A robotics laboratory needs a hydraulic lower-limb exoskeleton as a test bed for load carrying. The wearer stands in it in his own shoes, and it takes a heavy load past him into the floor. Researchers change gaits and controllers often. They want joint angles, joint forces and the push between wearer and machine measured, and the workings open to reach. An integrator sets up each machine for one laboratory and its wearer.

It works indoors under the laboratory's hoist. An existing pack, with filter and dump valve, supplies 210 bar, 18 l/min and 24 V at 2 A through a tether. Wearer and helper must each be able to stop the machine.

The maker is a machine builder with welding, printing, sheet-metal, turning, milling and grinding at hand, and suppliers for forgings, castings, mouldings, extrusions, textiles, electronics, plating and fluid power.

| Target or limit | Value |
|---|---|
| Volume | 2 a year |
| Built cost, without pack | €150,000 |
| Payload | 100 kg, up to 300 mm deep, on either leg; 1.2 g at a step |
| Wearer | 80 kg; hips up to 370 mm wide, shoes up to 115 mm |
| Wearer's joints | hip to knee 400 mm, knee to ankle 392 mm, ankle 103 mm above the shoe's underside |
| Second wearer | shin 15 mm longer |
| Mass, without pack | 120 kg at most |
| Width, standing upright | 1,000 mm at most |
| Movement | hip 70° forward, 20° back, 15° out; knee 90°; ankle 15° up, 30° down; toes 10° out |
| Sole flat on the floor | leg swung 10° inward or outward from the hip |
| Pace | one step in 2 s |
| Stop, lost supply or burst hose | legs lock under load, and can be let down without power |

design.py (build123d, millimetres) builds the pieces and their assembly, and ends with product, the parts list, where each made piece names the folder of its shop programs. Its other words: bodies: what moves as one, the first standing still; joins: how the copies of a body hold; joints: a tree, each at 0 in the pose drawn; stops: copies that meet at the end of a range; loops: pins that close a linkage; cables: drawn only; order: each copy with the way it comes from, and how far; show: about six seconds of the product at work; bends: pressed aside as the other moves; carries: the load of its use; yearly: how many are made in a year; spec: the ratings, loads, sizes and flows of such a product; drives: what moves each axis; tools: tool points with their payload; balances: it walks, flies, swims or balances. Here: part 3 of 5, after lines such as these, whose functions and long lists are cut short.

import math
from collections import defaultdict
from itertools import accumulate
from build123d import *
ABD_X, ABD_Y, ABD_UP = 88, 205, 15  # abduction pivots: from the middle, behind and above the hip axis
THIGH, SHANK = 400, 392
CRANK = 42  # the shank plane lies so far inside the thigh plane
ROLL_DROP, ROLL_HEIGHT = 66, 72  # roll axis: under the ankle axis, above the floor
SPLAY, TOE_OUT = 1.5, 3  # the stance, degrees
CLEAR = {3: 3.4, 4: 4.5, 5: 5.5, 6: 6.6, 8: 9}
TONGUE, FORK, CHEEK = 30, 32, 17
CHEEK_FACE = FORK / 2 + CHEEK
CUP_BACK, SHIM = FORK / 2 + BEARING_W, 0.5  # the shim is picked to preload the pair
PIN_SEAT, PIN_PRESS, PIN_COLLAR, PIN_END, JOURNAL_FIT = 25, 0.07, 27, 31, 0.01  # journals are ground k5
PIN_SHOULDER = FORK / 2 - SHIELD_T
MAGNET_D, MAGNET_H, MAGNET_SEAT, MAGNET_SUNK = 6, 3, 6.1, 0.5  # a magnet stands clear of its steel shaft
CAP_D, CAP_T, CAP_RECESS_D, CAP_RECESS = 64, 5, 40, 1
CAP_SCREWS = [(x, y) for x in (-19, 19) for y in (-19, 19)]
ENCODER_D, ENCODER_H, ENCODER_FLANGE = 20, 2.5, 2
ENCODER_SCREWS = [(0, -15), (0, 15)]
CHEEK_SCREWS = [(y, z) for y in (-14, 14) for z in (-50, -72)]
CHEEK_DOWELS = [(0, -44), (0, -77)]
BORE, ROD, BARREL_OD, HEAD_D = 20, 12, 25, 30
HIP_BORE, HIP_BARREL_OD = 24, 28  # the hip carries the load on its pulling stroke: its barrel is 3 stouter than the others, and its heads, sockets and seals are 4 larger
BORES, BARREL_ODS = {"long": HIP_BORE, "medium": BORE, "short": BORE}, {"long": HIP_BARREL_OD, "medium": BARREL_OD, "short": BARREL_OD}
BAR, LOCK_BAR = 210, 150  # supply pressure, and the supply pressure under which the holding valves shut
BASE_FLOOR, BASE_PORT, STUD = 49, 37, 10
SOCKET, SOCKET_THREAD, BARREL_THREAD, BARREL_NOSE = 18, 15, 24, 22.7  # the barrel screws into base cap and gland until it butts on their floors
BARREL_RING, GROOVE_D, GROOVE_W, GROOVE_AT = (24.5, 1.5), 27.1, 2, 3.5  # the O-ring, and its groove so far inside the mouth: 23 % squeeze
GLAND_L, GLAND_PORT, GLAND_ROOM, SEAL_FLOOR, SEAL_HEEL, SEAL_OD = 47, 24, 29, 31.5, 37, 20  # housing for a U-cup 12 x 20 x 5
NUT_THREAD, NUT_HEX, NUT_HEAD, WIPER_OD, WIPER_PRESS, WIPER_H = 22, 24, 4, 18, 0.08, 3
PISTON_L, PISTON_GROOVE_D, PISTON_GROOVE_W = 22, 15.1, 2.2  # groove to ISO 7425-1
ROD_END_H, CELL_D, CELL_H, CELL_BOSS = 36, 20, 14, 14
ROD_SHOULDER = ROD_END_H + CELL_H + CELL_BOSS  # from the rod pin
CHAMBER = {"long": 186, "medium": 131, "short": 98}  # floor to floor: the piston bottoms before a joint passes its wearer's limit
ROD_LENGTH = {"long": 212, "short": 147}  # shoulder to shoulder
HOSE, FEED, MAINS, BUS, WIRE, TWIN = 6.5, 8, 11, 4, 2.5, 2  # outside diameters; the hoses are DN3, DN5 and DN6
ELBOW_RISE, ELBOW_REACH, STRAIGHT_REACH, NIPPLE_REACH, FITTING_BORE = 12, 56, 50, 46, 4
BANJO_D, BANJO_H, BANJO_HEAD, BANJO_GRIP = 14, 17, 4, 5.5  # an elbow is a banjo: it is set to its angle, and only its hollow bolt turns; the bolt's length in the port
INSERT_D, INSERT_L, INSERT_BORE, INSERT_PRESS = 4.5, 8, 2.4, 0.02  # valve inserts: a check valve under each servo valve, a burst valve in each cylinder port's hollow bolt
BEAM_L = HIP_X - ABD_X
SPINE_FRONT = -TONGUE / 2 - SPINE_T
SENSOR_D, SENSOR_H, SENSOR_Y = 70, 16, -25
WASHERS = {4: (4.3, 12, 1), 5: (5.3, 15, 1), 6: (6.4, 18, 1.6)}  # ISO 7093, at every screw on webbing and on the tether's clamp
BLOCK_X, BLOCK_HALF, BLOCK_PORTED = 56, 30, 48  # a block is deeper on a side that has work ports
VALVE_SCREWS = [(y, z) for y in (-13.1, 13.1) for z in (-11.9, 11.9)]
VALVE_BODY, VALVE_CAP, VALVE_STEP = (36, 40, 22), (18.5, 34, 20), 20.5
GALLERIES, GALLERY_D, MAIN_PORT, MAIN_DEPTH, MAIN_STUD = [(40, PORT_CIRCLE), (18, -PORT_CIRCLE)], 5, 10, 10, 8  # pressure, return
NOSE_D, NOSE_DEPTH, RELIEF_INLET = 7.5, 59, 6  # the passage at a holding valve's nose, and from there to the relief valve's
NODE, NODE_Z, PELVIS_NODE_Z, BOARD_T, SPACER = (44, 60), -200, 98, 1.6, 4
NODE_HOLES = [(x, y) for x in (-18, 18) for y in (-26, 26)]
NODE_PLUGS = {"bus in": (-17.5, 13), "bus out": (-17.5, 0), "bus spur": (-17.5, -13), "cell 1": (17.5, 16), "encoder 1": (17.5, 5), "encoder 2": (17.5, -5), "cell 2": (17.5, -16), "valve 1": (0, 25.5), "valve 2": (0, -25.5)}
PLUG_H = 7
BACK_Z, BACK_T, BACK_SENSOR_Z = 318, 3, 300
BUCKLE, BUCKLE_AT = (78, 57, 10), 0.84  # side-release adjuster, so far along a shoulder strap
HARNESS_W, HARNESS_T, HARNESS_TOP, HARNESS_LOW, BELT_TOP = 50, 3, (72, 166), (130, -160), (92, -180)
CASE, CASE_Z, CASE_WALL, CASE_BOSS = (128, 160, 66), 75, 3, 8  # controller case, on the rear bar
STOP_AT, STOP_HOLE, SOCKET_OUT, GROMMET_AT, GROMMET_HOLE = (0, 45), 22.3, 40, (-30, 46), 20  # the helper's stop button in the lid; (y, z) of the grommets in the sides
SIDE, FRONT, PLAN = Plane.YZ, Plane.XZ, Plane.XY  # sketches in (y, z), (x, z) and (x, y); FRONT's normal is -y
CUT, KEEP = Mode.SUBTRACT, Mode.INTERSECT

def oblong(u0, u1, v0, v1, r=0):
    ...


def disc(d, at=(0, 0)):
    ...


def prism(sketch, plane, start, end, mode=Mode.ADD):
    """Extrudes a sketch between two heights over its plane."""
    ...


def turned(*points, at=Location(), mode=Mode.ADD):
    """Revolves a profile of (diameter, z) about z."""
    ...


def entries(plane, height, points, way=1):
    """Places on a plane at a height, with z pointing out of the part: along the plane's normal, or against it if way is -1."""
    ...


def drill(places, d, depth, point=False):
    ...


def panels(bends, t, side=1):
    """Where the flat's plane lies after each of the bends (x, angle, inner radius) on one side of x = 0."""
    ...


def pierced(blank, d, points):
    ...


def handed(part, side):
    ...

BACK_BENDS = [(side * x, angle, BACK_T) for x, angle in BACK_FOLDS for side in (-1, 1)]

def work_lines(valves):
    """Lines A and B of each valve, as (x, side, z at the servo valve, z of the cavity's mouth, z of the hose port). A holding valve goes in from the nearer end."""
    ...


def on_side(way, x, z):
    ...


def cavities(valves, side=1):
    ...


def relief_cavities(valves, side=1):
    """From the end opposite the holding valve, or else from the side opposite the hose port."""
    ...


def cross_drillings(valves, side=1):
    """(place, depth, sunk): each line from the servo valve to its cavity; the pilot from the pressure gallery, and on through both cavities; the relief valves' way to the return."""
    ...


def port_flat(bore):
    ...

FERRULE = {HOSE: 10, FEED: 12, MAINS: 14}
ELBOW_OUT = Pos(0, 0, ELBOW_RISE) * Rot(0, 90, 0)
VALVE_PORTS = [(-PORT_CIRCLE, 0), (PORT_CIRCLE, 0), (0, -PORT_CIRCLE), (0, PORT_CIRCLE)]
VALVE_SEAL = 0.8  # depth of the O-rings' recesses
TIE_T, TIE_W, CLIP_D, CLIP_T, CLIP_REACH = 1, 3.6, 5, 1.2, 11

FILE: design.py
def make_cable_clip():
    """z = 0 is the link's face; two leads pass along y."""
    middle = (CLIP_REACH, CLIP_D / 2 + CLIP_T)
    with BuildPart() as clip:
        prism(oblong(-5.5, CLIP_REACH, 0, 2 * CLIP_T), FRONT, -5, 5)
        prism(disc(CLIP_D + 2 * CLIP_T, middle), FRONT, -5, 5)
        prism(disc(CLIP_D, middle), FRONT, -5, 5, CUT)
        drill([Pos(0, 0, 2 * CLIP_T)], 5.3, 2 * CLIP_T)
    return clip.part


def make_grommet():
    with BuildPart() as grommet:
        turned((14, -CASE_WALL - 2), (24, -CASE_WALL - 2), (24, -CASE_WALL), (GROMMET_HOLE, -CASE_WALL), (GROMMET_HOLE, 0), (24, 0), (24, 2), (14, 2))
    return grommet.part


BACK_PLACE = Plane((0, SPINE_FRONT - SENSOR_H, BACK_Z), (1, 0, 0), (0, -1, 0)).location  # of the back plate in the pelvis
WING = BACK_PLACE * panels(BACK_BENDS, BACK_T)[-1]  # of its left wing
SHOULDER_WAY = [((98, -122, 558), (0.92, 0, -0.3)), ((138, -176, 604), (0.95, 0.1, -0.3)), ((166, -242, 590), (0.95, 0.15, -0.2)), ((184, -282, 490), (0.9, 0.4, 0)), ((192, -276, 372), (0.65, 0.75, 0.15)),
                ((194, -220, 290), (0.1, 0.75, 0.6)), ((172, -152, 222), (-0.45, 0.55, 0.7))]
BELT_WAY = [((112, -108, 60), (1, 0, 0.2)), ((156, -100, -120), (1, 0, 0.25)), ((196, -96, -300), (1, 0, 0.15))]


def make_webbing(side, start, way, end=None):
    """A strap from a tab (spot on the wing, heading) through points with their width's direction, to a free end or over a buckle to a second tab."""
    half, t, count = HARNESS_W / 2 - 0.2, HARNESS_T - 0.4, 24
    tabs = [Plane(WING * Pos(*spot, BACK_T) * Rot(0, 0, heading)) for spot, heading in filter(None, (start, end))]
    mouths = [tab.from_local_coords((12, 0, HARNESS_T / 2)) for tab in tabs]
    points = [mouths[0], *(Vector(p) for p, _ in way), *mouths[1:]]
    widths = [tabs[0].y_dir * math.copysign(1, tabs[0].y_dir.X), *(Vector(w) for _, w in way), *[tab.y_dir for tab in tabs[1:]]]
    leaving = [tab.x_dir + tab.z_dir * 0.15 for tab in tabs]
    runs = [0, *accumulate((b - a).length for a, b in zip(points, points[1:]))]
    line = Edge.make_spline(points, [leaving[0], -leaving[1] if end else (points[-1] - points[-2]).normalized()], parameters=runs, scale=False)
    marks = [run / runs[-1] for run in runs]
    sections = []
    for u in (k / count for k in range(count + 1)):
        k = max(i for i in range(len(marks) - 1) if marks[i] <= u)
        width, along = widths[k] + (widths[k + 1] - widths[k]) * ((u - marks[k]) / (marks[k + 1] - marks[k])), line % u
        sections.append(Plane(line @ u, width - along * width.dot(along), along))
    padding = [(-way * x * half, way * (0.5 - 0.1 * x * x) * t) for way in (-1, 1) for x in (-1, -0.6, -0.2, 0.2, 0.6, 1)]
    rails = [Edge.make_spline([at.from_local_coords(corner) for at in sections], parameters=list(range(count + 1))) for corner in padding]
    sides = [Face.make_surface_from_curves(a, b) for a, b in zip(rails, rails[1:] + rails[:1])]
    with BuildPart() as strap:
        add(Solid(Shell([*sides, *[Face(Wire.make_polygon([rail @ u for rail in rails])) for u in (0, 1)]])))
        for tab in tabs:
            prism(pierced(oblong(-12, 13, -HARNESS_W / 2, HARNESS_W / 2), CLEAR[5], [(0, 0)]), tab, 0, HARNESS_T)  # hemmed
        if end:
            (length, width, height), at = BUCKLE, sections[round(BUCKLE_AT * count)]
            body = oblong(-width / 2, width / 2, -length / 2, length / 2, 6).cut(*[disc(24, (way * (width / 2 + 9), 4)) for way in (-1, 1)]).face()
            prism(body, Plane(at.origin, at.x_dir, at.y_dir), -height / 2, height / 2)
    return handed(strap.part, side)


def make_shoulder_strap(side):
    return make_webbing(side, (HARNESS_TOP, 80), SHOULDER_WAY, (HARNESS_LOW, 50))


def make_waist_belt(side):
    return make_webbing(side, (BELT_TOP, -82), BELT_WAY)


# ======== Units as sold
ROD_END_FEMALE_D = 8  # bore in the ball (H7)
ROD_END_FEMALE_TH = 8  # thread
ROD_END_FEMALE_B = 12  # ball width
ROD_END_FEMALE_C = 9  # eye width
ROD_END_FEMALE_HEAD = 22  # eye diameter
ROD_END_FEMALE_BALL = 15.88  # ball diameter
ROD_END_FEMALE_H = 36  # ball's centre to the end of the shank
ROD_END_FEMALE_TL = 16  # thread length
ROD_END_FEMALE_NECK = 12.5  # shank diameter
ROD_END_FEMALE_AF = 14  # hexagon across flats
ROD_END_FEMALE_HEX = 5  # hexagon length


def make_rod_end_female_body():
    with BuildPart() as body:
        with Locations(Location((0, 0, 0), (90, 0, 0))):
            Cylinder(ROD_END_FEMALE_HEAD / 2, ROD_END_FEMALE_C)
        fillet(body.edges().filter_by(GeomType.CIRCLE), ROD_END_FEMALE_C * 0.15)
        with Locations((0, 0, -ROD_END_FEMALE_H)):
            Cylinder(ROD_END_FEMALE_NECK / 2, ROD_END_FEMALE_H - ROD_END_FEMALE_BALL / 4 - ROD_END_FEMALE_HEAD / 4, align=(Align.CENTER, Align.CENTER, Align.MIN))
        with BuildSketch(Plane.XY.offset(-ROD_END_FEMALE_H)):
            RegularPolygon(ROD_END_FEMALE_AF / 2, 6, major_radius=False)
        extrude(amount=ROD_END_FEMALE_HEX)
        with Locations((0, 0, -ROD_END_FEMALE_H)):
            Cylinder(ROD_END_FEMALE_TH / 2, ROD_END_FEMALE_TL, align=(Align.CENTER, Align.CENTER, Align.MIN), mode=Mode.SUBTRACT)  # tapped
        with Locations(Location((0, ROD_END_FEMALE_C / 2, 0), (90, 0, 0)), Location((0, -ROD_END_FEMALE_C / 2, 0), (90, 0, 0))):
            Cylinder(ROD_END_FEMALE_BALL * 0.35 + ROD_END_FEMALE_HEAD * 0.15, ROD_END_FEMALE_C * 0.1, mode=Mode.SUBTRACT)  # the race lies a little below the eye's faces
        Sphere(ROD_END_FEMALE_BALL / 2 + 0.03, mode=Mode.SUBTRACT)
    return body.part

def make_rod_end_female_ball():
    with BuildPart() as ball:
        Sphere(ROD_END_FEMALE_BALL / 2)
        Box(ROD_END_FEMALE_BALL, ROD_END_FEMALE_B, ROD_END_FEMALE_BALL, mode=Mode.INTERSECT)
        with Locations(Location((0, 0, 0), (90, 0, 0))):
            Cylinder(ROD_END_FEMALE_D / 2, ROD_END_FEMALE_B, mode=Mode.SUBTRACT)
    return ball.part


EMERGENCY_STOP_D = 22  # threaded body in the hole
EMERGENCY_STOP_COLLAR = 29.5  # collar diameter
EMERGENCY_STOP_COLLAR_H = 11  # collar height
EMERGENCY_STOP_HEAD = 40  # mushroom head diameter
EMERGENCY_STOP_HEAD_H = 19  # head height
EMERGENCY_STOP_RISE = 39  # head's top above the panel, without a key
EMERGENCY_STOP_TRAVEL = 5  # travel to the latch
EMERGENCY_STOP_KEY_D = 0  # lock barrel in the head, 0 for twist release
EMERGENCY_STOP_PANEL = 2  # panel thickness that it is drawn for
EMERGENCY_STOP_MAX_PANEL = 5  # thickest panel
EMERGENCY_STOP_NUT = 29  # fixing ring diameter
EMERGENCY_STOP_NUT_H = 6  # fixing ring height
EMERGENCY_STOP_DEEP = 47  # depth behind the panel's front, without solder tabs
EMERGENCY_STOP_BLOCK_W = 10  # width of one contact block
EMERGENCY_STOP_BLOCK_L = 38  # length of the contact blocks
EMERGENCY_STOP_BLOCKS = 2  # contact blocks side by side
EMERGENCY_STOP_SCREW = 5.5  # head of a terminal screw, turned from behind (0: solder tabs)
EMERGENCY_STOP_TERM_W = 0  # solder tab's width (0: screw terminals)
EMERGENCY_STOP_TERM_T = 0  # solder tab's thickness
EMERGENCY_STOP_TERM_L = 0  # solder tab's length


def make_emergency_stop_body():
    with BuildPart() as body:
        Cylinder(EMERGENCY_STOP_COLLAR / 2, EMERGENCY_STOP_COLLAR_H, align=(Align.CENTER, Align.CENTER, Align.MIN))
        fillet(body.edges().group_by(Axis.Z)[-1], 1.2)
        Cylinder(EMERGENCY_STOP_D / 2, EMERGENCY_STOP_MAX_PANEL + EMERGENCY_STOP_NUT_H + 2, rotation=(180, 0, 0), align=(Align.CENTER, Align.CENTER, Align.MIN))
        with Locations((0, 0, EMERGENCY_STOP_COLLAR_H)):
            Cylinder(0.41 * EMERGENCY_STOP_D + 0.15, 2 * EMERGENCY_STOP_TRAVEL + 2, mode=Mode.SUBTRACT)  # the head's stem slides here
    return body.part


def make_emergency_stop_head():
    with BuildPart() as head:
        with Locations((0, 0, EMERGENCY_STOP_RISE - EMERGENCY_STOP_HEAD_H / 2)):
            Cylinder(EMERGENCY_STOP_HEAD / 2, EMERGENCY_STOP_HEAD_H)
        fillet(head.edges().group_by(Axis.Z)[-1], 0.5 * EMERGENCY_STOP_HEAD_H)
        fillet(head.edges().group_by(Axis.Z)[0], 1.5)
        with Locations((0, 0, EMERGENCY_STOP_COLLAR_H - 0.8)):
            Cylinder(0.41 * EMERGENCY_STOP_D, EMERGENCY_STOP_RISE - EMERGENCY_STOP_COLLAR_H - 2, align=(Align.CENTER, Align.CENTER, Align.MIN))
        if EMERGENCY_STOP_KEY_D:
            with Locations((0, 0, EMERGENCY_STOP_RISE - 1)):
                Cylinder(EMERGENCY_STOP_KEY_D / 2, 5, align=(Align.CENTER, Align.CENTER, Align.MIN))
            with Locations((0, 0, EMERGENCY_STOP_RISE + 4)):
                Box(2, 0.55 * EMERGENCY_STOP_KEY_D, 6, mode=Mode.SUBTRACT)  # keyway
        else:
            with BuildSketch(Plane.XY.offset(EMERGENCY_STOP_RISE)):  # arrows that show the way to turn
                for a in (0, 120, 240):
                    SlotArc(CenterArc((0, 0), 0.19 * EMERGENCY_STOP_HEAD, a, 60), 0.035 * EMERGENCY_STOP_HEAD)
                    with Locations(Location((0.19 * EMERGENCY_STOP_HEAD * math.cos(math.radians(a)), 0.19 * EMERGENCY_STOP_HEAD * math.sin(math.radians(a)), 0), (0, 0, a + 30))):
                        RegularPolygon(0.07 * EMERGENCY_STOP_HEAD, 3)
            extrude(amount=-0.7, mode=Mode.SUBTRACT)
    return head.part


def make_emergency_stop_nut():
    with BuildPart() as nut:
        with Locations((0, 0, -EMERGENCY_STOP_PANEL - EMERGENCY_STOP_NUT_H / 2)):
            Cylinder(EMERGENCY_STOP_NUT / 2, EMERGENCY_STOP_NUT_H)
            with PolarLocations(EMERGENCY_STOP_NUT / 2, 12):
                Cylinder(0.05 * EMERGENCY_STOP_NUT, EMERGENCY_STOP_NUT_H, mode=Mode.SUBTRACT)
            Cylinder(EMERGENCY_STOP_D / 2, EMERGENCY_STOP_NUT_H, mode=Mode.SUBTRACT)
    return nut.part


def make_emergency_stop_contacts():
    top = -EMERGENCY_STOP_MAX_PANEL - EMERGENCY_STOP_NUT_H - 2
    with BuildPart() as contacts:
        with Locations((0, 0, top - 3)):
            Box(EMERGENCY_STOP_COLLAR, EMERGENCY_STOP_COLLAR, 6)  # coupling on the body's end
        fillet(contacts.edges().filter_by(Axis.Z), 2)
        with Locations((0, 0, (top - 6 - EMERGENCY_STOP_DEEP) / 2)):
            with GridLocations(EMERGENCY_STOP_BLOCK_W, 0, EMERGENCY_STOP_BLOCKS, 1):
                Box(EMERGENCY_STOP_BLOCK_W - 0.3, EMERGENCY_STOP_BLOCK_L, EMERGENCY_STOP_DEEP + top - 6)
        if EMERGENCY_STOP_SCREW:
            with GridLocations(EMERGENCY_STOP_BLOCK_W, EMERGENCY_STOP_BLOCK_L, EMERGENCY_STOP_BLOCKS, 2):
                with Locations((0, 0, 8 - EMERGENCY_STOP_DEEP)):
                    Box(4.5, 12, 4.5, mode=Mode.SUBTRACT)  # the wire goes in at the block's end
            with GridLocations(EMERGENCY_STOP_BLOCK_W, EMERGENCY_STOP_BLOCK_L - 10, EMERGENCY_STOP_BLOCKS, 2):
                with Locations((0, 0, -EMERGENCY_STOP_DEEP)):
                    Cylinder(EMERGENCY_STOP_SCREW / 2 + 0.5, 6, mode=Mode.SUBTRACT)
                with Locations((0, 0, 2.2 - EMERGENCY_STOP_DEEP)):
                    Cylinder(EMERGENCY_STOP_SCREW / 2, 2.4)  # terminal screw, sunk
                with Locations((0, 0, 1 - EMERGENCY_STOP_DEEP)):
                    Box(EMERGENCY_STOP_SCREW, 1, 1.6, mode=Mode.SUBTRACT)
        else:
            with Locations((0, 0, -EMERGENCY_STOP_DEEP - EMERGENCY_STOP_TERM_L / 2)):
                with GridLocations(EMERGENCY_STOP_BLOCK_W, EMERGENCY_STOP_BLOCK_L - 1.6 * EMERGENCY_STOP_TERM_W, EMERGENCY_STOP_BLOCKS, 2):
                    Box(EMERGENCY_STOP_TERM_W, EMERGENCY_STOP_TERM_T, EMERGENCY_STOP_TERM_L)
    return contacts.part


PANEL_PUSH_BUTTON_BARREL = 12  # barrel thread, major diameter
PANEL_PUSH_BUTTON_HEAD = 14  # head diameter
PANEL_PUSH_BUTTON_HEAD_H = 1.5  # head height
PANEL_PUSH_BUTTON_BUTTON = 9  # button diameter
PANEL_PUSH_BUTTON_RAISE = 0.3  # how far the button stands above the head
PANEL_PUSH_BUTTON_TRAVEL = 1.5  # button travel
PANEL_PUSH_BUTTON_THREAD_L = 12  # threaded length behind the panel's front
PANEL_PUSH_BUTTON_DEPTH = 18  # depth behind the panel's front, without the tabs
PANEL_PUSH_BUTTON_TABS = [[-2.5, 0], [2.5, 0]]  # tabs' places, x and y
PANEL_PUSH_BUTTON_TAB_L = 5  # tab length
PANEL_PUSH_BUTTON_NUT = 14  # nut across flats
PANEL_PUSH_BUTTON_PANEL = 2  # panel thickness for which the nut is drawn
PANEL_PUSH_BUTTON_RING = []  # diameter of the light ring, on lit sizes


def make_panel_push_button_body():
    with BuildPart() as body:
        with Locations((0, 0, PANEL_PUSH_BUTTON_HEAD_H / 2)):
            Cylinder(PANEL_PUSH_BUTTON_HEAD / 2, PANEL_PUSH_BUTTON_HEAD_H)
        chamfer(body.edges().sort_by(Axis.Z)[-1], 0.8)
        with Locations((0, 0, -PANEL_PUSH_BUTTON_THREAD_L / 2)):
            Cylinder(PANEL_PUSH_BUTTON_BARREL / 2, PANEL_PUSH_BUTTON_THREAD_L)
        with Locations((0, 0, -PANEL_PUSH_BUTTON_DEPTH / 2)):
            Cylinder(PANEL_PUSH_BUTTON_BARREL / 2 - 1, PANEL_PUSH_BUTTON_DEPTH)  # plastic switch block
        with Locations(*[(x, y, -PANEL_PUSH_BUTTON_DEPTH - PANEL_PUSH_BUTTON_TAB_L / 2) for x, y in PANEL_PUSH_BUTTON_TABS]):
            Box(0.5, 2.2 if PANEL_PUSH_BUTTON_BARREL < 14 else 2.8, PANEL_PUSH_BUTTON_TAB_L)
        with Locations(*[Location((x, y, -PANEL_PUSH_BUTTON_DEPTH - PANEL_PUSH_BUTTON_TAB_L + 2), (0, 90, 0)) for x, y in PANEL_PUSH_BUTTON_TABS]):
            Cylinder(0.6, 1, mode=Mode.SUBTRACT)
        for ring in PANEL_PUSH_BUTTON_RING:  # light ring round the button
            with Locations((0, 0, PANEL_PUSH_BUTTON_HEAD_H)):
                Cylinder(ring / 2, 0.5, mode=Mode.SUBTRACT)
        with Locations((0, 0, PANEL_PUSH_BUTTON_HEAD_H - 2.6 - PANEL_PUSH_BUTTON_TRAVEL)):
            Cylinder(PANEL_PUSH_BUTTON_BUTTON / 2 + 0.1, 9, align=(Align.CENTER, Align.CENTER, Align.MIN), mode=Mode.SUBTRACT)
    return body.part


def make_panel_push_button_button():
    with BuildPart() as button:
        with Locations((0, 0, PANEL_PUSH_BUTTON_HEAD_H - 2.5)):
            Cylinder(PANEL_PUSH_BUTTON_BUTTON / 2, 2.5 + PANEL_PUSH_BUTTON_RAISE, align=(Align.CENTER, Align.CENTER, Align.MIN))
        fillet(button.edges().sort_by(Axis.Z)[-1], 0.25)
    return button.part


def make_panel_push_button_nut():
    with BuildPart() as nut:
        with BuildSketch(Plane.XY.offset(-PANEL_PUSH_BUTTON_PANEL)):
            RegularPolygon(PANEL_PUSH_BUTTON_NUT / 2, 6, major_radius=False)
            Circle(PANEL_PUSH_BUTTON_BARREL / 2 + 0.04, mode=Mode.SUBTRACT)
        extrude(amount=-3)
    return nut.part


CIRCULAR_CONNECTOR_SPOTS = [(-1.206, 2.472), (-2.684, 0.599), (-2.141, -1.725), (0.014, -2.75), (2.159, -1.704), (2.678, 0.625), (1.181, 2.484), (0, 0)]  # contacts' places, x and y
CIRCULAR_CONNECTOR_PIND = 0.8  # pin diameter of the plug
CIRCULAR_CONNECTOR_KEYS = [90]  # keyways round the insert, only indicated
CIRCULAR_CONNECTOR_RIBS = []  # ribs round the insert in place of keyways (B), only indicated
CIRCULAR_CONNECTOR_KEYW = 0.9  # width of keyway or rib, only indicated
CIRCULAR_CONNECTOR_MATE = 12  # inner thread, which takes the screw of a cable plug with pins, pitch 1 mm
CIRCULAR_CONNECTOR_CORE = 8.4  # insert diameter
CIRCULAR_CONNECTOR_DEEP = 9  # depth of the room for the plug
CIRCULAR_CONNECTOR_THREAD = 16  # thread in the panel
CIRCULAR_CONNECTOR_FACE = 4  # front end above the seat
CIRCULAR_CONNECTOR_TAIL = 15  # housing behind the seat
CIRCULAR_CONNECTOR_CUP = 4  # length of the solder ends
CIRCULAR_CONNECTOR_L = 23  # length overall
CIRCULAR_CONNECTOR_FLANGE = 20  # flange diameter
CIRCULAR_CONNECTOR_FZ = 0  # where the flange begins
CIRCULAR_CONNECTOR_FT = 4  # flange thickness
CIRCULAR_CONNECTOR_NUT = 19  # nut across flats
CIRCULAR_CONNECTOR_NZ = -5  # where the nut begins
CIRCULAR_CONNECTOR_NUTT = 3  # nut thickness


def make_circular_connector_shell():
    with BuildPart() as shell:
        with Locations((0, 0, -CIRCULAR_CONNECTOR_TAIL)):
            Cylinder(CIRCULAR_CONNECTOR_THREAD / 2, CIRCULAR_CONNECTOR_TAIL + CIRCULAR_CONNECTOR_FACE, align=(Align.CENTER, Align.CENTER, Align.MIN))
        with Locations((0, 0, CIRCULAR_CONNECTOR_FZ)):
            Cylinder(CIRCULAR_CONNECTOR_FLANGE / 2, CIRCULAR_CONNECTOR_FT, align=(Align.CENTER, Align.CENTER, Align.MIN))
        chamfer(shell.faces().sort_by(Axis.Z)[-1].edges(), 0.4)
        Cylinder(CIRCULAR_CONNECTOR_MATE / 2, 3 * CIRCULAR_CONNECTOR_L, mode=Mode.SUBTRACT)
    return shell.part


def make_circular_connector_insert():
    with BuildPart() as insert:
        with Locations((0, 0, -CIRCULAR_CONNECTOR_TAIL)):
            Cylinder(CIRCULAR_CONNECTOR_MATE / 2 - 0.03, CIRCULAR_CONNECTOR_TAIL + CIRCULAR_CONNECTOR_FACE - CIRCULAR_CONNECTOR_DEEP, align=(Align.CENTER, Align.CENTER, Align.MIN))
            Cylinder(CIRCULAR_CONNECTOR_CORE / 2, CIRCULAR_CONNECTOR_TAIL + CIRCULAR_CONNECTOR_FACE - 0.5, align=(Align.CENTER, Align.CENTER, Align.MIN))
        for turn in CIRCULAR_CONNECTOR_KEYS:  # keyways of the coding
            with Locations(Location((0, 0, CIRCULAR_CONNECTOR_FACE), (0, 0, turn)) * Location((CIRCULAR_CONNECTOR_CORE / 2, 0, 0))):
                Box(0.7, CIRCULAR_CONNECTOR_KEYW, 2 * CIRCULAR_CONNECTOR_DEEP, mode=Mode.SUBTRACT)
        for turn in CIRCULAR_CONNECTOR_RIBS:  # coding B has a rib instead, so that no A plug enters
            with Locations(Location((0, 0, CIRCULAR_CONNECTOR_FACE - 0.5 - CIRCULAR_CONNECTOR_DEEP / 2), (0, 0, turn)) * Location((CIRCULAR_CONNECTOR_CORE / 2, 0, 0))):
                Box(1.2, CIRCULAR_CONNECTOR_KEYW, CIRCULAR_CONNECTOR_DEEP)
        with Locations(*CIRCULAR_CONNECTOR_SPOTS):
            Cylinder(CIRCULAR_CONNECTOR_PIND / 2 + 0.23, 3 * CIRCULAR_CONNECTOR_L, mode=Mode.SUBTRACT)
    return insert.part


def make_circular_connector_contacts():
    with BuildPart() as contacts:
        with BuildSketch(Plane.XY.offset(-CIRCULAR_CONNECTOR_TAIL - CIRCULAR_CONNECTOR_CUP)):
            with Locations(*CIRCULAR_CONNECTOR_SPOTS):
                Circle(CIRCULAR_CONNECTOR_PIND / 2 + 0.2)
        extrude(amount=CIRCULAR_CONNECTOR_L - 0.8)
        for z, depth in ((CIRCULAR_CONNECTOR_FACE - 0.8, -CIRCULAR_CONNECTOR_DEEP), (-CIRCULAR_CONNECTOR_TAIL - CIRCULAR_CONNECTOR_CUP, CIRCULAR_CONNECTOR_CUP - 0.8)):  # for the plug's pins, and for the solder
            with BuildSketch(Plane.XY.offset(z)):
                with Locations(*CIRCULAR_CONNECTOR_SPOTS):
                    Circle(CIRCULAR_CONNECTOR_PIND / 2 + 0.02)
            extrude(amount=depth, mode=Mode.SUBTRACT)
    return contacts.part


def make_circular_connector_nut():
    with BuildPart() as nut:
        with BuildSketch(Plane.XY.offset(CIRCULAR_CONNECTOR_NZ)):
            RegularPolygon(CIRCULAR_CONNECTOR_NUT / 2, 6, major_radius=False)
            Circle(CIRCULAR_CONNECTOR_THREAD / 2 + 0.04, mode=Mode.SUBTRACT)
        extrude(amount=CIRCULAR_CONNECTOR_NUTT)
    return nut.part


# ======== Where each copy stands, what holds it, and when it goes in
places, bodies, joins, joints, loops, stops, drives, cables, flows = defaultdict(list), {"pelvis": []}, [], [], [], [], [], [], []
benches = [[]]  # the order of assembly; a group is built on a bench of its own
X, Y, Z = Vector(1, 0, 0), Vector(0, 1, 0), Vector(0, 0, 1)


def spot(frame, *point):
    return (frame * Pos(*point)).position


def heading(frame, way=Z):
    return spot(frame, *way) - frame.position


def listed(vector):
    return [round(v, 4) for v in vector]


def put(piece, at, body):
    places[piece].append(at)
    copy = f"{piece}-{len(places[piece])}"
    bodies.setdefault(body, []).append(copy)
    return copy


def step(copies, way, travel):
    benches[-1].append({"put": copies, "from": [round(v, 6) for v in way], "travel": travel})


def further(*moves):
    """Lengthens the last step's way, outward from where it started."""
    last = benches[-1][-1]
    last["path"] = [listed(move) for move in (Vector(last.pop("from")) * last.pop("travel"), *moves)]


def fit(piece, at, body, travel=30, way=Z, on=None, by=None):
    """Puts a copy in from its own direction way, and joins it to another if one is named."""
    copy = put(piece, at, body)
    step([copy], heading(at, way), travel)
    if on:
        joins.append([copy, on, by])
    return copy


def fit_all(piece, ats, body, travel=30):
    copies = [put(piece, at, body) for at in ats]
    step(copies, heading(ats[0]), travel)
    return copies


def screws(size, frame, ats, body):
    return fit_all(size, [frame * at for at in ats], body, int(float(size.split("x")[-1])) + 4)


def strap_screws(size, frame, ats, body):
    """Screws on large washers; the places lie under the washers."""
    m = int(size.split("M")[1][0])
    fit_all(f"Large washer M{m}", [frame * at for at in ats], body, 6)
    screws(size, frame, [at * Pos(0, 0, WASHERS[m][2]) for at in ats], body)


def open_group():
    benches.append([])


def close_group(name):
    steps = benches.pop()
    steps[0] = {"put": steps[0]["put"]}
    benches[-1].append({"group": name, "steps": steps})


def facing(frame, way, x=Y):
    """The frame turned so that its z points along way."""
    return frame * Plane((0, 0, 0), x, way).location


def hinge(name, on, moves, frame, way, span=None, **more):
    joints.append({"name": name, "type": "hinge", "on": on, "moves": moves, "at": listed(frame.position), "axis": [round(v, 6) for v in heading(frame, way)], **({"range": [round(v, 1) for v in span]} if span else {}), **more})


def dowels(piece, ats, body, tight):
    for copy in fit_all(piece, ats, body, 70):
        joins.append([copy, tight, "press"])


def pivot_pin(frame, side, body, tongue, piece="Pivot pin"):
    """Pin and magnet of a pivot about a frame's x; the encoder is on the given side."""
    axle = facing(frame, X * side)
    pin = fit(piece, axle, body, 70, on=tongue, by="press")
    fit("Encoder magnet", axle * Pos(0, 0, PIN_END - MAGNET_SUNK), body, on=pin, by="glue")
    return pin


def pivot_bearings(frame, upper, lower, pin):
    for side in (-1, 1):
        at = facing(frame, X * -side) * Pos(0, 0, -CUP_BACK)
        fit("Pivot sealing ring", facing(frame, X * side) * Pos(0, 0, PIN_SHOULDER), upper, 30)
        rings = [put("Pivot bearing cone", at, upper), put("Pivot bearing cup", at, lower)]
        step(rings, -heading(at), 40)
        joins.append([rings[0], pin, "press"])


def encoder(at, body):
    """Returns the end of its lead."""
    fit("Encoder", at, body)
    screws("Socket screw M3x6", at, entries(PLAN, ENCODER_FLANGE, ENCODER_SCREWS), body)
    return body, at * Pos(0, 0, 4)


def pivot_caps(frame, encoder_side, body):
    fit("Shim", facing(frame, X * -encoder_side) * Pos(0, 0, CUP_BACK), body, 14)
    for side, cap in ((-encoder_side, "Blind cap"), (encoder_side, "Encoder cap")):
        at = facing(frame, X * side) * Pos(0, 0, CHEEK_FACE)
        fit(cap, at, body)
        screws("Socket screw M4x12", at, entries(PLAN, CAP_T, CAP_SCREWS), body)
    return encoder(at * Pos(0, 0, CAP_T - CAP_RECESS), body)


def cheek_pivot(frame, side, upper, lower, tongue, link):
    """Hip or knee: hangs a link between two cheeks on the tongue above. Returns the link and the encoder's lead."""
    pivot_bearings(frame, upper, lower, pivot_pin(frame, -side, upper, tongue))
    offset = (FORK + CHEEK) / 2
    fit("Joint cheek", frame * Pos(-side * offset, 0, 0), lower, way=X * -side)
    copy = fit(link, frame, lower, 110, X * side)
    fit("Joint cheek", frame * Pos(side * offset, 0, 0), lower, way=X * side)
    dowels("Dowel 6x60", [frame * at for at in entries(SIDE, -side * 30, CHEEK_DOWELS, side)], lower, copy)
    for way in (-1, 1):
        screws("Socket screw M8x30", frame, entries(SIDE, way * CHEEK_FACE, CHEEK_SCREWS, way), lower)
    return copy, pivot_caps(frame, -side, lower)


def clevis_pin(at, grip, body):
    """Pin and lock nut through a clevis, only snugged so that the ears stay clear of the eye; at is its middle, with z toward the head."""
    fit(f"Clevis pin {grip}", at * Pos(0, 0, grip / 2), body, grip + 14)
    fit("Lock nut M6", at * Rot(180, 0, 0) * Pos(0, 0, grip / 2), body, 14)


def elbow(port, toward, body, guarded=False):
    """An elbow in a port, with its hose end turned toward a direction; guarded: with a burst valve. Returns that end."""
    at = Plane(port.position, toward, heading(port)).location
    parts = [put("Cylinder elbow", at, body), put("Burst valve", at * Pos(0, 0, -BANJO_GRIP), body)] if guarded else [put("Elbow fitting", at, body)]
    step(parts, heading(at), 8)
    return body, at * ELBOW_OUT * Pos(0, 0, ELBOW_REACH)


def stop_button(at, body, way_in=None):
    """Returns the terminals at both ends of its contacts; way_in: where the parts behind the panel come from, if not along the button."""
    step([put("Stop button", at, body), put("Stop button head", at, body)], heading(at), 16)
    for piece, place, travel in (("Stop button nut", at * Pos(0, 0, EMERGENCY_STOP_PANEL - CASE_WALL), 14), ("Stop contacts", at, 8)):
        fit(piece, place, body, travel, -Z)
        if way_in:
            further(way_in)
    return [(body, facing(at * Pos(way * EMERGENCY_STOP_BLOCK_W / 2, way * (EMERGENCY_STOP_BLOCK_L / 2 - 5), 8 - EMERGENCY_STOP_DEEP), Y * way, X)) for way in (-1, 1)]


def straight(piece, port, body):
    return body, port * Pos(0, 0, STRAIGHT_REACH), fit(piece, port, body, 22)


# A cylinder pulls with 4.2 kN, pushes with 6.6 kN and is relieved at 7.9 kN. The hip's pulls with 7.1 kN and is relieved at 8.5 kN pulling and 7.7 kN pushing; its rod buckles at 11 kN
PULL = {bore: BAR / 10 * math.pi / 4 * (bore ** 2 - ROD ** 2) for bore in BORES.values()}
ROD_SPEED = 6.9e6 / 60 / (math.pi / 4 * HIP_BORE ** 2)  # mm/s at the valve's 6.9 l/min in the widest bore; the controller holds all rods to it


def cylinder(name, base, tip, away, head, size, pivot, base_port, gland_port, base_hose=None, gland_hose=None, way_in=()):
    """Builds a cylinder and pins it in. base and tip: (body, pin's place, grip); away: the open side of both clevises; head: the side of the pins' heads;
    base_port, gland_port: where the elbows stand; base_hose, gland_hose: where they point, if not along the barrel; way_in: further moves that bring it to its clevises.
    Returns both hose ends and the load cell's lead."""
    (base_body, base_pin, base_grip), (tip_body, tip_pin, tip_grip) = base, tip
    along, length = (tip_pin - base_pin).normalized(), (tip_pin - base_pin).length
    frame = Plane(base_pin, head * math.copysign(1, along.cross(away).dot(head)), along).location
    barrel, rod = f"{name} barrel", f"{name} rod"
    rod_size, bore = "long" if size == "long" else "short", BORES[size]
    sized = lambda piece: f"Hip {piece[0].lower()}{piece[1:]}" if bore == HIP_BORE else piece
    floor, piston_top = BASE_FLOOR + CHAMBER[size], length - ROD_SHOULDER - ROD_LENGTH[rod_size]
    up = lambda z, flip=False: frame * Pos(0, 0, z) * Rot(180 * flip, 0, 0)
    gland_at = Plane(spot(frame, 0, 0, floor - SOCKET), gland_port - along * gland_port.dot(along), along).location

    # Barrel ends and base eye are skimmed at fitting until ports and eye stand as drawn; the O-rings seal on the seats, whatever is skimmed
    open_group()
    open_group()
    fit(f"{rod_size.title()} rod", up(piston_top), rod)
    piston = fit(sized("Piston"), up(piston_top), rod, 14, -Z)
    fit(sized("Piston seal"), up(piston_top - (PISTON_L + PISTON_GROOVE_W) / 2), rod, 14, -Z)
    close_group(f"{name} piston")
    benches[-1].insert(0, {"put": [tube := put(f"{size.title()} barrel", up(BASE_FLOOR), barrel)]})
    step([f"@{name} piston"], along, CHAMBER[size] + 10)
    open_group()
    cap = fit(sized("Base cap"), frame, barrel)
    eye = fit("Base eye", frame, barrel, 12, -Z)
    fit("Eye bush", facing(frame, X) * Pos(0, 0, -6), barrel, 14, on=eye, by="press")
    fit(sized("Barrel O-ring"), up(BASE_FLOOR + SOCKET - GROOVE_AT), barrel, 6)
    close_group(f"{name} base")
    step([f"@{name} base"], -along, SOCKET + 2)
    open_group()
    gland = fit(sized("Gland"), gland_at, barrel)
    fit(sized("Barrel O-ring"), up(floor - SOCKET + GROOVE_AT), barrel, 6, -Z)
    fit("Rod seal", up(floor - SOCKET + SEAL_HEEL, True), barrel, 18, -Z)
    nut = fit("Gland nut", gland_at * Pos(0, 0, GLAND_L), barrel, 12)
    fit("Wiper", gland_at * Pos(0, 0, GLAND_L + NUT_HEAD - WIPER_H), barrel, 5, on=nut, by="press")
    close_group(f"{name} gland")
    step([f"@{name} gland"], along, round(length - floor))
    cell = up(length - ROD_SHOULDER)
    fit("Load cell", cell, rod, 12)
    eye = up(length) * Rot(0, 0, 90)
    step([put("Rod end", eye, rod), put("Rod end ball", eye, tip_body)], along, 14)
    ports = sorted((frame * Rot(0, 0, turn) * entries(SIDE, port_flat(bore), [(0, BASE_PORT)])[0] for turn in (0, -90, 180)), key=lambda port: -heading(port).dot(base_port))
    for port in ports[1:]:
        fit("Port plug", port, barrel, 8)
    ends = elbow(ports[0], base_hose or along, barrel, True), elbow(gland_at * entries(SIDE, port_flat(bore), [(0, GLAND_PORT)])[0], gland_hose or -along, barrel, True)
    close_group(name + " cylinder")
    step([f"@{name} cylinder"], heading(frame, -Y), 50)
    if way_in:
        further(*way_in)
    for pin, grip, body in ((base_pin, base_grip, base_body), (tip_pin, tip_grip, tip_body)):
        clevis_pin(Plane(pin, along, head).location, grip, body)

    stroke = [round(BASE_FLOOR + PISTON_L - piston_top, 2), round(floor - piston_top, 2)]
    hinge(f"{name} cylinder", base_body, barrel, frame, X)
    joints.append({"name": f"{name} stroke", "type": "slide", "on": barrel, "moves": rod, "at": listed(spot(frame, 0, 0, floor)), "axis": [round(v, 6) for v in along], "range": stroke})
    stops.extend({"joint": f"{name} stroke", "at": at, "between": [piston, end]} for at, end in zip(stroke, (cap, gland)))
    loops.append({"between": [rod, tip_body], "at": listed(tip_pin), "axis": [round(v, 6) for v in head]})
    lever = abs((tip_pin - pivot.position).cross(along).dot(head))
    # Ratings are for the stance and the weaker, pulling stroke; at the ends of the range the lever shortens, to about 70 % at hip and knee
    drives.append({"joint": name, "by": [tube, piston], "rated": round(0.85 * PULL[bore] * lever / 1000), "peak": round(PULL[bore] * lever / 1000), "speed": round(math.degrees(ROD_SPEED / lever))})
    return (*ends, (rod, Plane(spot(cell, 0, 0, CELL_BOSS + CELL_H / 2) + head * (CELL_D / 2), along, head).location))


def valve_block(piece, frame, side, mounting, valves, body, hip_line=None):
    """Plugs a block, and screws it and its valves on; hip_line: the one that pushes the hip. Returns the places of its work ports, and each valve's lead."""
    open_group()
    block = fit(piece, frame, body)
    for at, *_ in cross_drillings(valves, side):
        fit("Drilling plug", frame * at, body, 10)
    for at in entries(SIDE, side * (BLOCK_X - INSERT_L), [(GALLERIES[0][1], z) for z, _ in valves], side):
        fit("Check valve", frame * at, body, INSERT_L + 2, on=block, by="press")
    for line, (holding, relief) in enumerate(zip(cavities(valves, side), relief_cavities(valves, side))):
        fit("Holding valve", frame * holding, body, NOSE_DEPTH)
        fit("Hip relief valve" if line == hip_line else "Relief valve", frame * relief, body, NOSE_DEPTH)
    close_group(piece)
    step([f"@{piece}"], heading(frame, X * side), 40)
    screws("Socket screw M5x65", frame, entries(SIDE, side * BLOCK_X, mounting, side), body)
    leads = []
    for z, _ in valves:
        at = facing(frame * Pos(side * BLOCK_X, 0, z), X * side)
        fit_all("Valve O-ring", [at * Pos(*port, VALVE_SEAL / 2) for port in VALVE_PORTS], body, 5)
        step([put("Servo valve", at, body), put("Valve torque motor", at * Pos(0, 0, VALVE_BODY[2]), body)], heading(at), 30)
        screws("Socket screw M4x30", at, entries(PLAN, VALVE_BODY[2], VALVE_SCREWS), body)
        leads.append((body, facing(frame * Pos(side * (BLOCK_X + VALVE_BODY[2] + VALVE_CAP[2] / 2), VALVE_CAP[0] / 2, z), Y, X)))
    return [frame * on_side(way, side * x, z) for x, way, _, _, z in work_lines(valves)], leads


def mains(frame, side, height, way):
    return [frame * at for at in entries(PLAN, height, [(side * x, y) for x, y in GALLERIES], way)]


def joint_board(at, body):
    """Returns the places of its plugs."""
    fit_all("Board spacer", [at * Pos(*hole, 0) for hole in NODE_HOLES], body, 10)
    fit("Joint board", at * Pos(0, 0, SPACER), body, 15)
    screws("Socket screw M3x12", at, entries(PLAN, SPACER + BOARD_T, NODE_HOLES), body)
    return {name: (body, at * Pos(*p, SPACER + BOARD_T + PLUG_H)) for name, p in NODE_PLUGS.items()}


def lay(d, start, *way, end=None):
    """A hose or cable from an end (body, place whose z points along it), through (body, point) or (body, point, direction), to another end."""
    points = [start[1].position, *(p[1] for p in way), *([end[1].position] if end else [])]
    along = [p[2] if p[2:] else ((b - a).normalized() + (c - b).normalized()).normalized() for p, a, b, c in zip(way, points, points[1:], points[2:])]
    along = [heading(start[1]), *along, -heading(end[1]) if end else (points[-1] - points[-2]).normalized()]
    owners = [start[0], *(p[0] for p in way), *([end[0]] if end else [])]
    cables.append({"d": d, "finish": "black rubber", "through": [[body, listed(p), listed(a)] for body, p, a in zip(owners, points, along)]})


def tie(hose, end, side, way):
    """Ties a bus cable to one side of a hose's end. Returns the cable's place there; way: 1 if it runs out along the hose."""
    body, tip, fitting = end
    along = heading(tip)
    at = Plane(spot(tip, 0, 0, -8), side - along * side.dot(along), along).location
    copy = put("Feed tie" if hose == FEED else "Mains tie", at, body)
    benches[-1].append({"put": [copy], "in_place": "tied"})
    joins.append([copy, fitting, "tie"])
    return body, spot(at, (FERRULE[hose] + BUS) / 2, 0, 0), along * way


def alongside(hose, point, along, side):
    """Where a bus cable lies against one side of a hose, at a (body, point) of its way: the places of hose and cable."""
    (body, middle), along = point, along.normalized()
    return (body, middle, along), (body, middle + (side - along * side.dot(along)).normalized() * (hose + BUS) / 2, along)


def clip(at, body, way):
    """Returns the places of its two leads, which run along a direction."""
    fit("Cable clip", at, body, 10)
    screws("Button screw M5x10", at, [Pos(0, 0, 2 * CLIP_T)], body)
    return [(body, spot(at, CLIP_REACH + side * WIRE / 2, 0, CLIP_D / 2 + CLIP_T), way) for side in (-1, 1)]


def passage(start, end):
    """The pressure gallery between two hose ends."""
    flows.append({"of": "oil", "bar": BAR, "in": listed(spot(start[1], 0, 0, -2)), "out": listed(spot(end[1], 0, 0, -2)), "bore": FITTING_BORE - 0.5})


def leg_frames(side, pelvis):
    beam = pelvis * Pos(side * ABD_X, 0, 0) * Rot(0, -side * SPLAY, 0)
    arm = beam * Pos(side * BEAM_L, -ABD_Y, -ABD_UP)
    hip = arm * Rot(0, 0, side * TOE_OUT)
    knee = hip * Pos(0, 0, -THIGH)
    shank = knee * Pos(-side * CRANK, 0, 0)
    plumb = [heading(shank, way).Z for way in (X, Y, Z)]
    ankle = shank * Pos(0, 0, -SHANK) * Rot(math.degrees(math.atan2(-plumb[1], plumb[2])), 0, 0)
    foot = ankle * Pos(0, 0, -ROLL_DROP) * Rot(0, math.degrees(math.asin(plumb[0])), 0)  # the sole lies flat
    return beam, arm, hip, knee, shank, ankle, foot


PELVIS = Pos(0, ABD_Y, ROLL_HEIGHT - leg_frames(1, Location())[-1].position.Z)
SIDES = {1: "left", -1: "right"}  # the wearer's
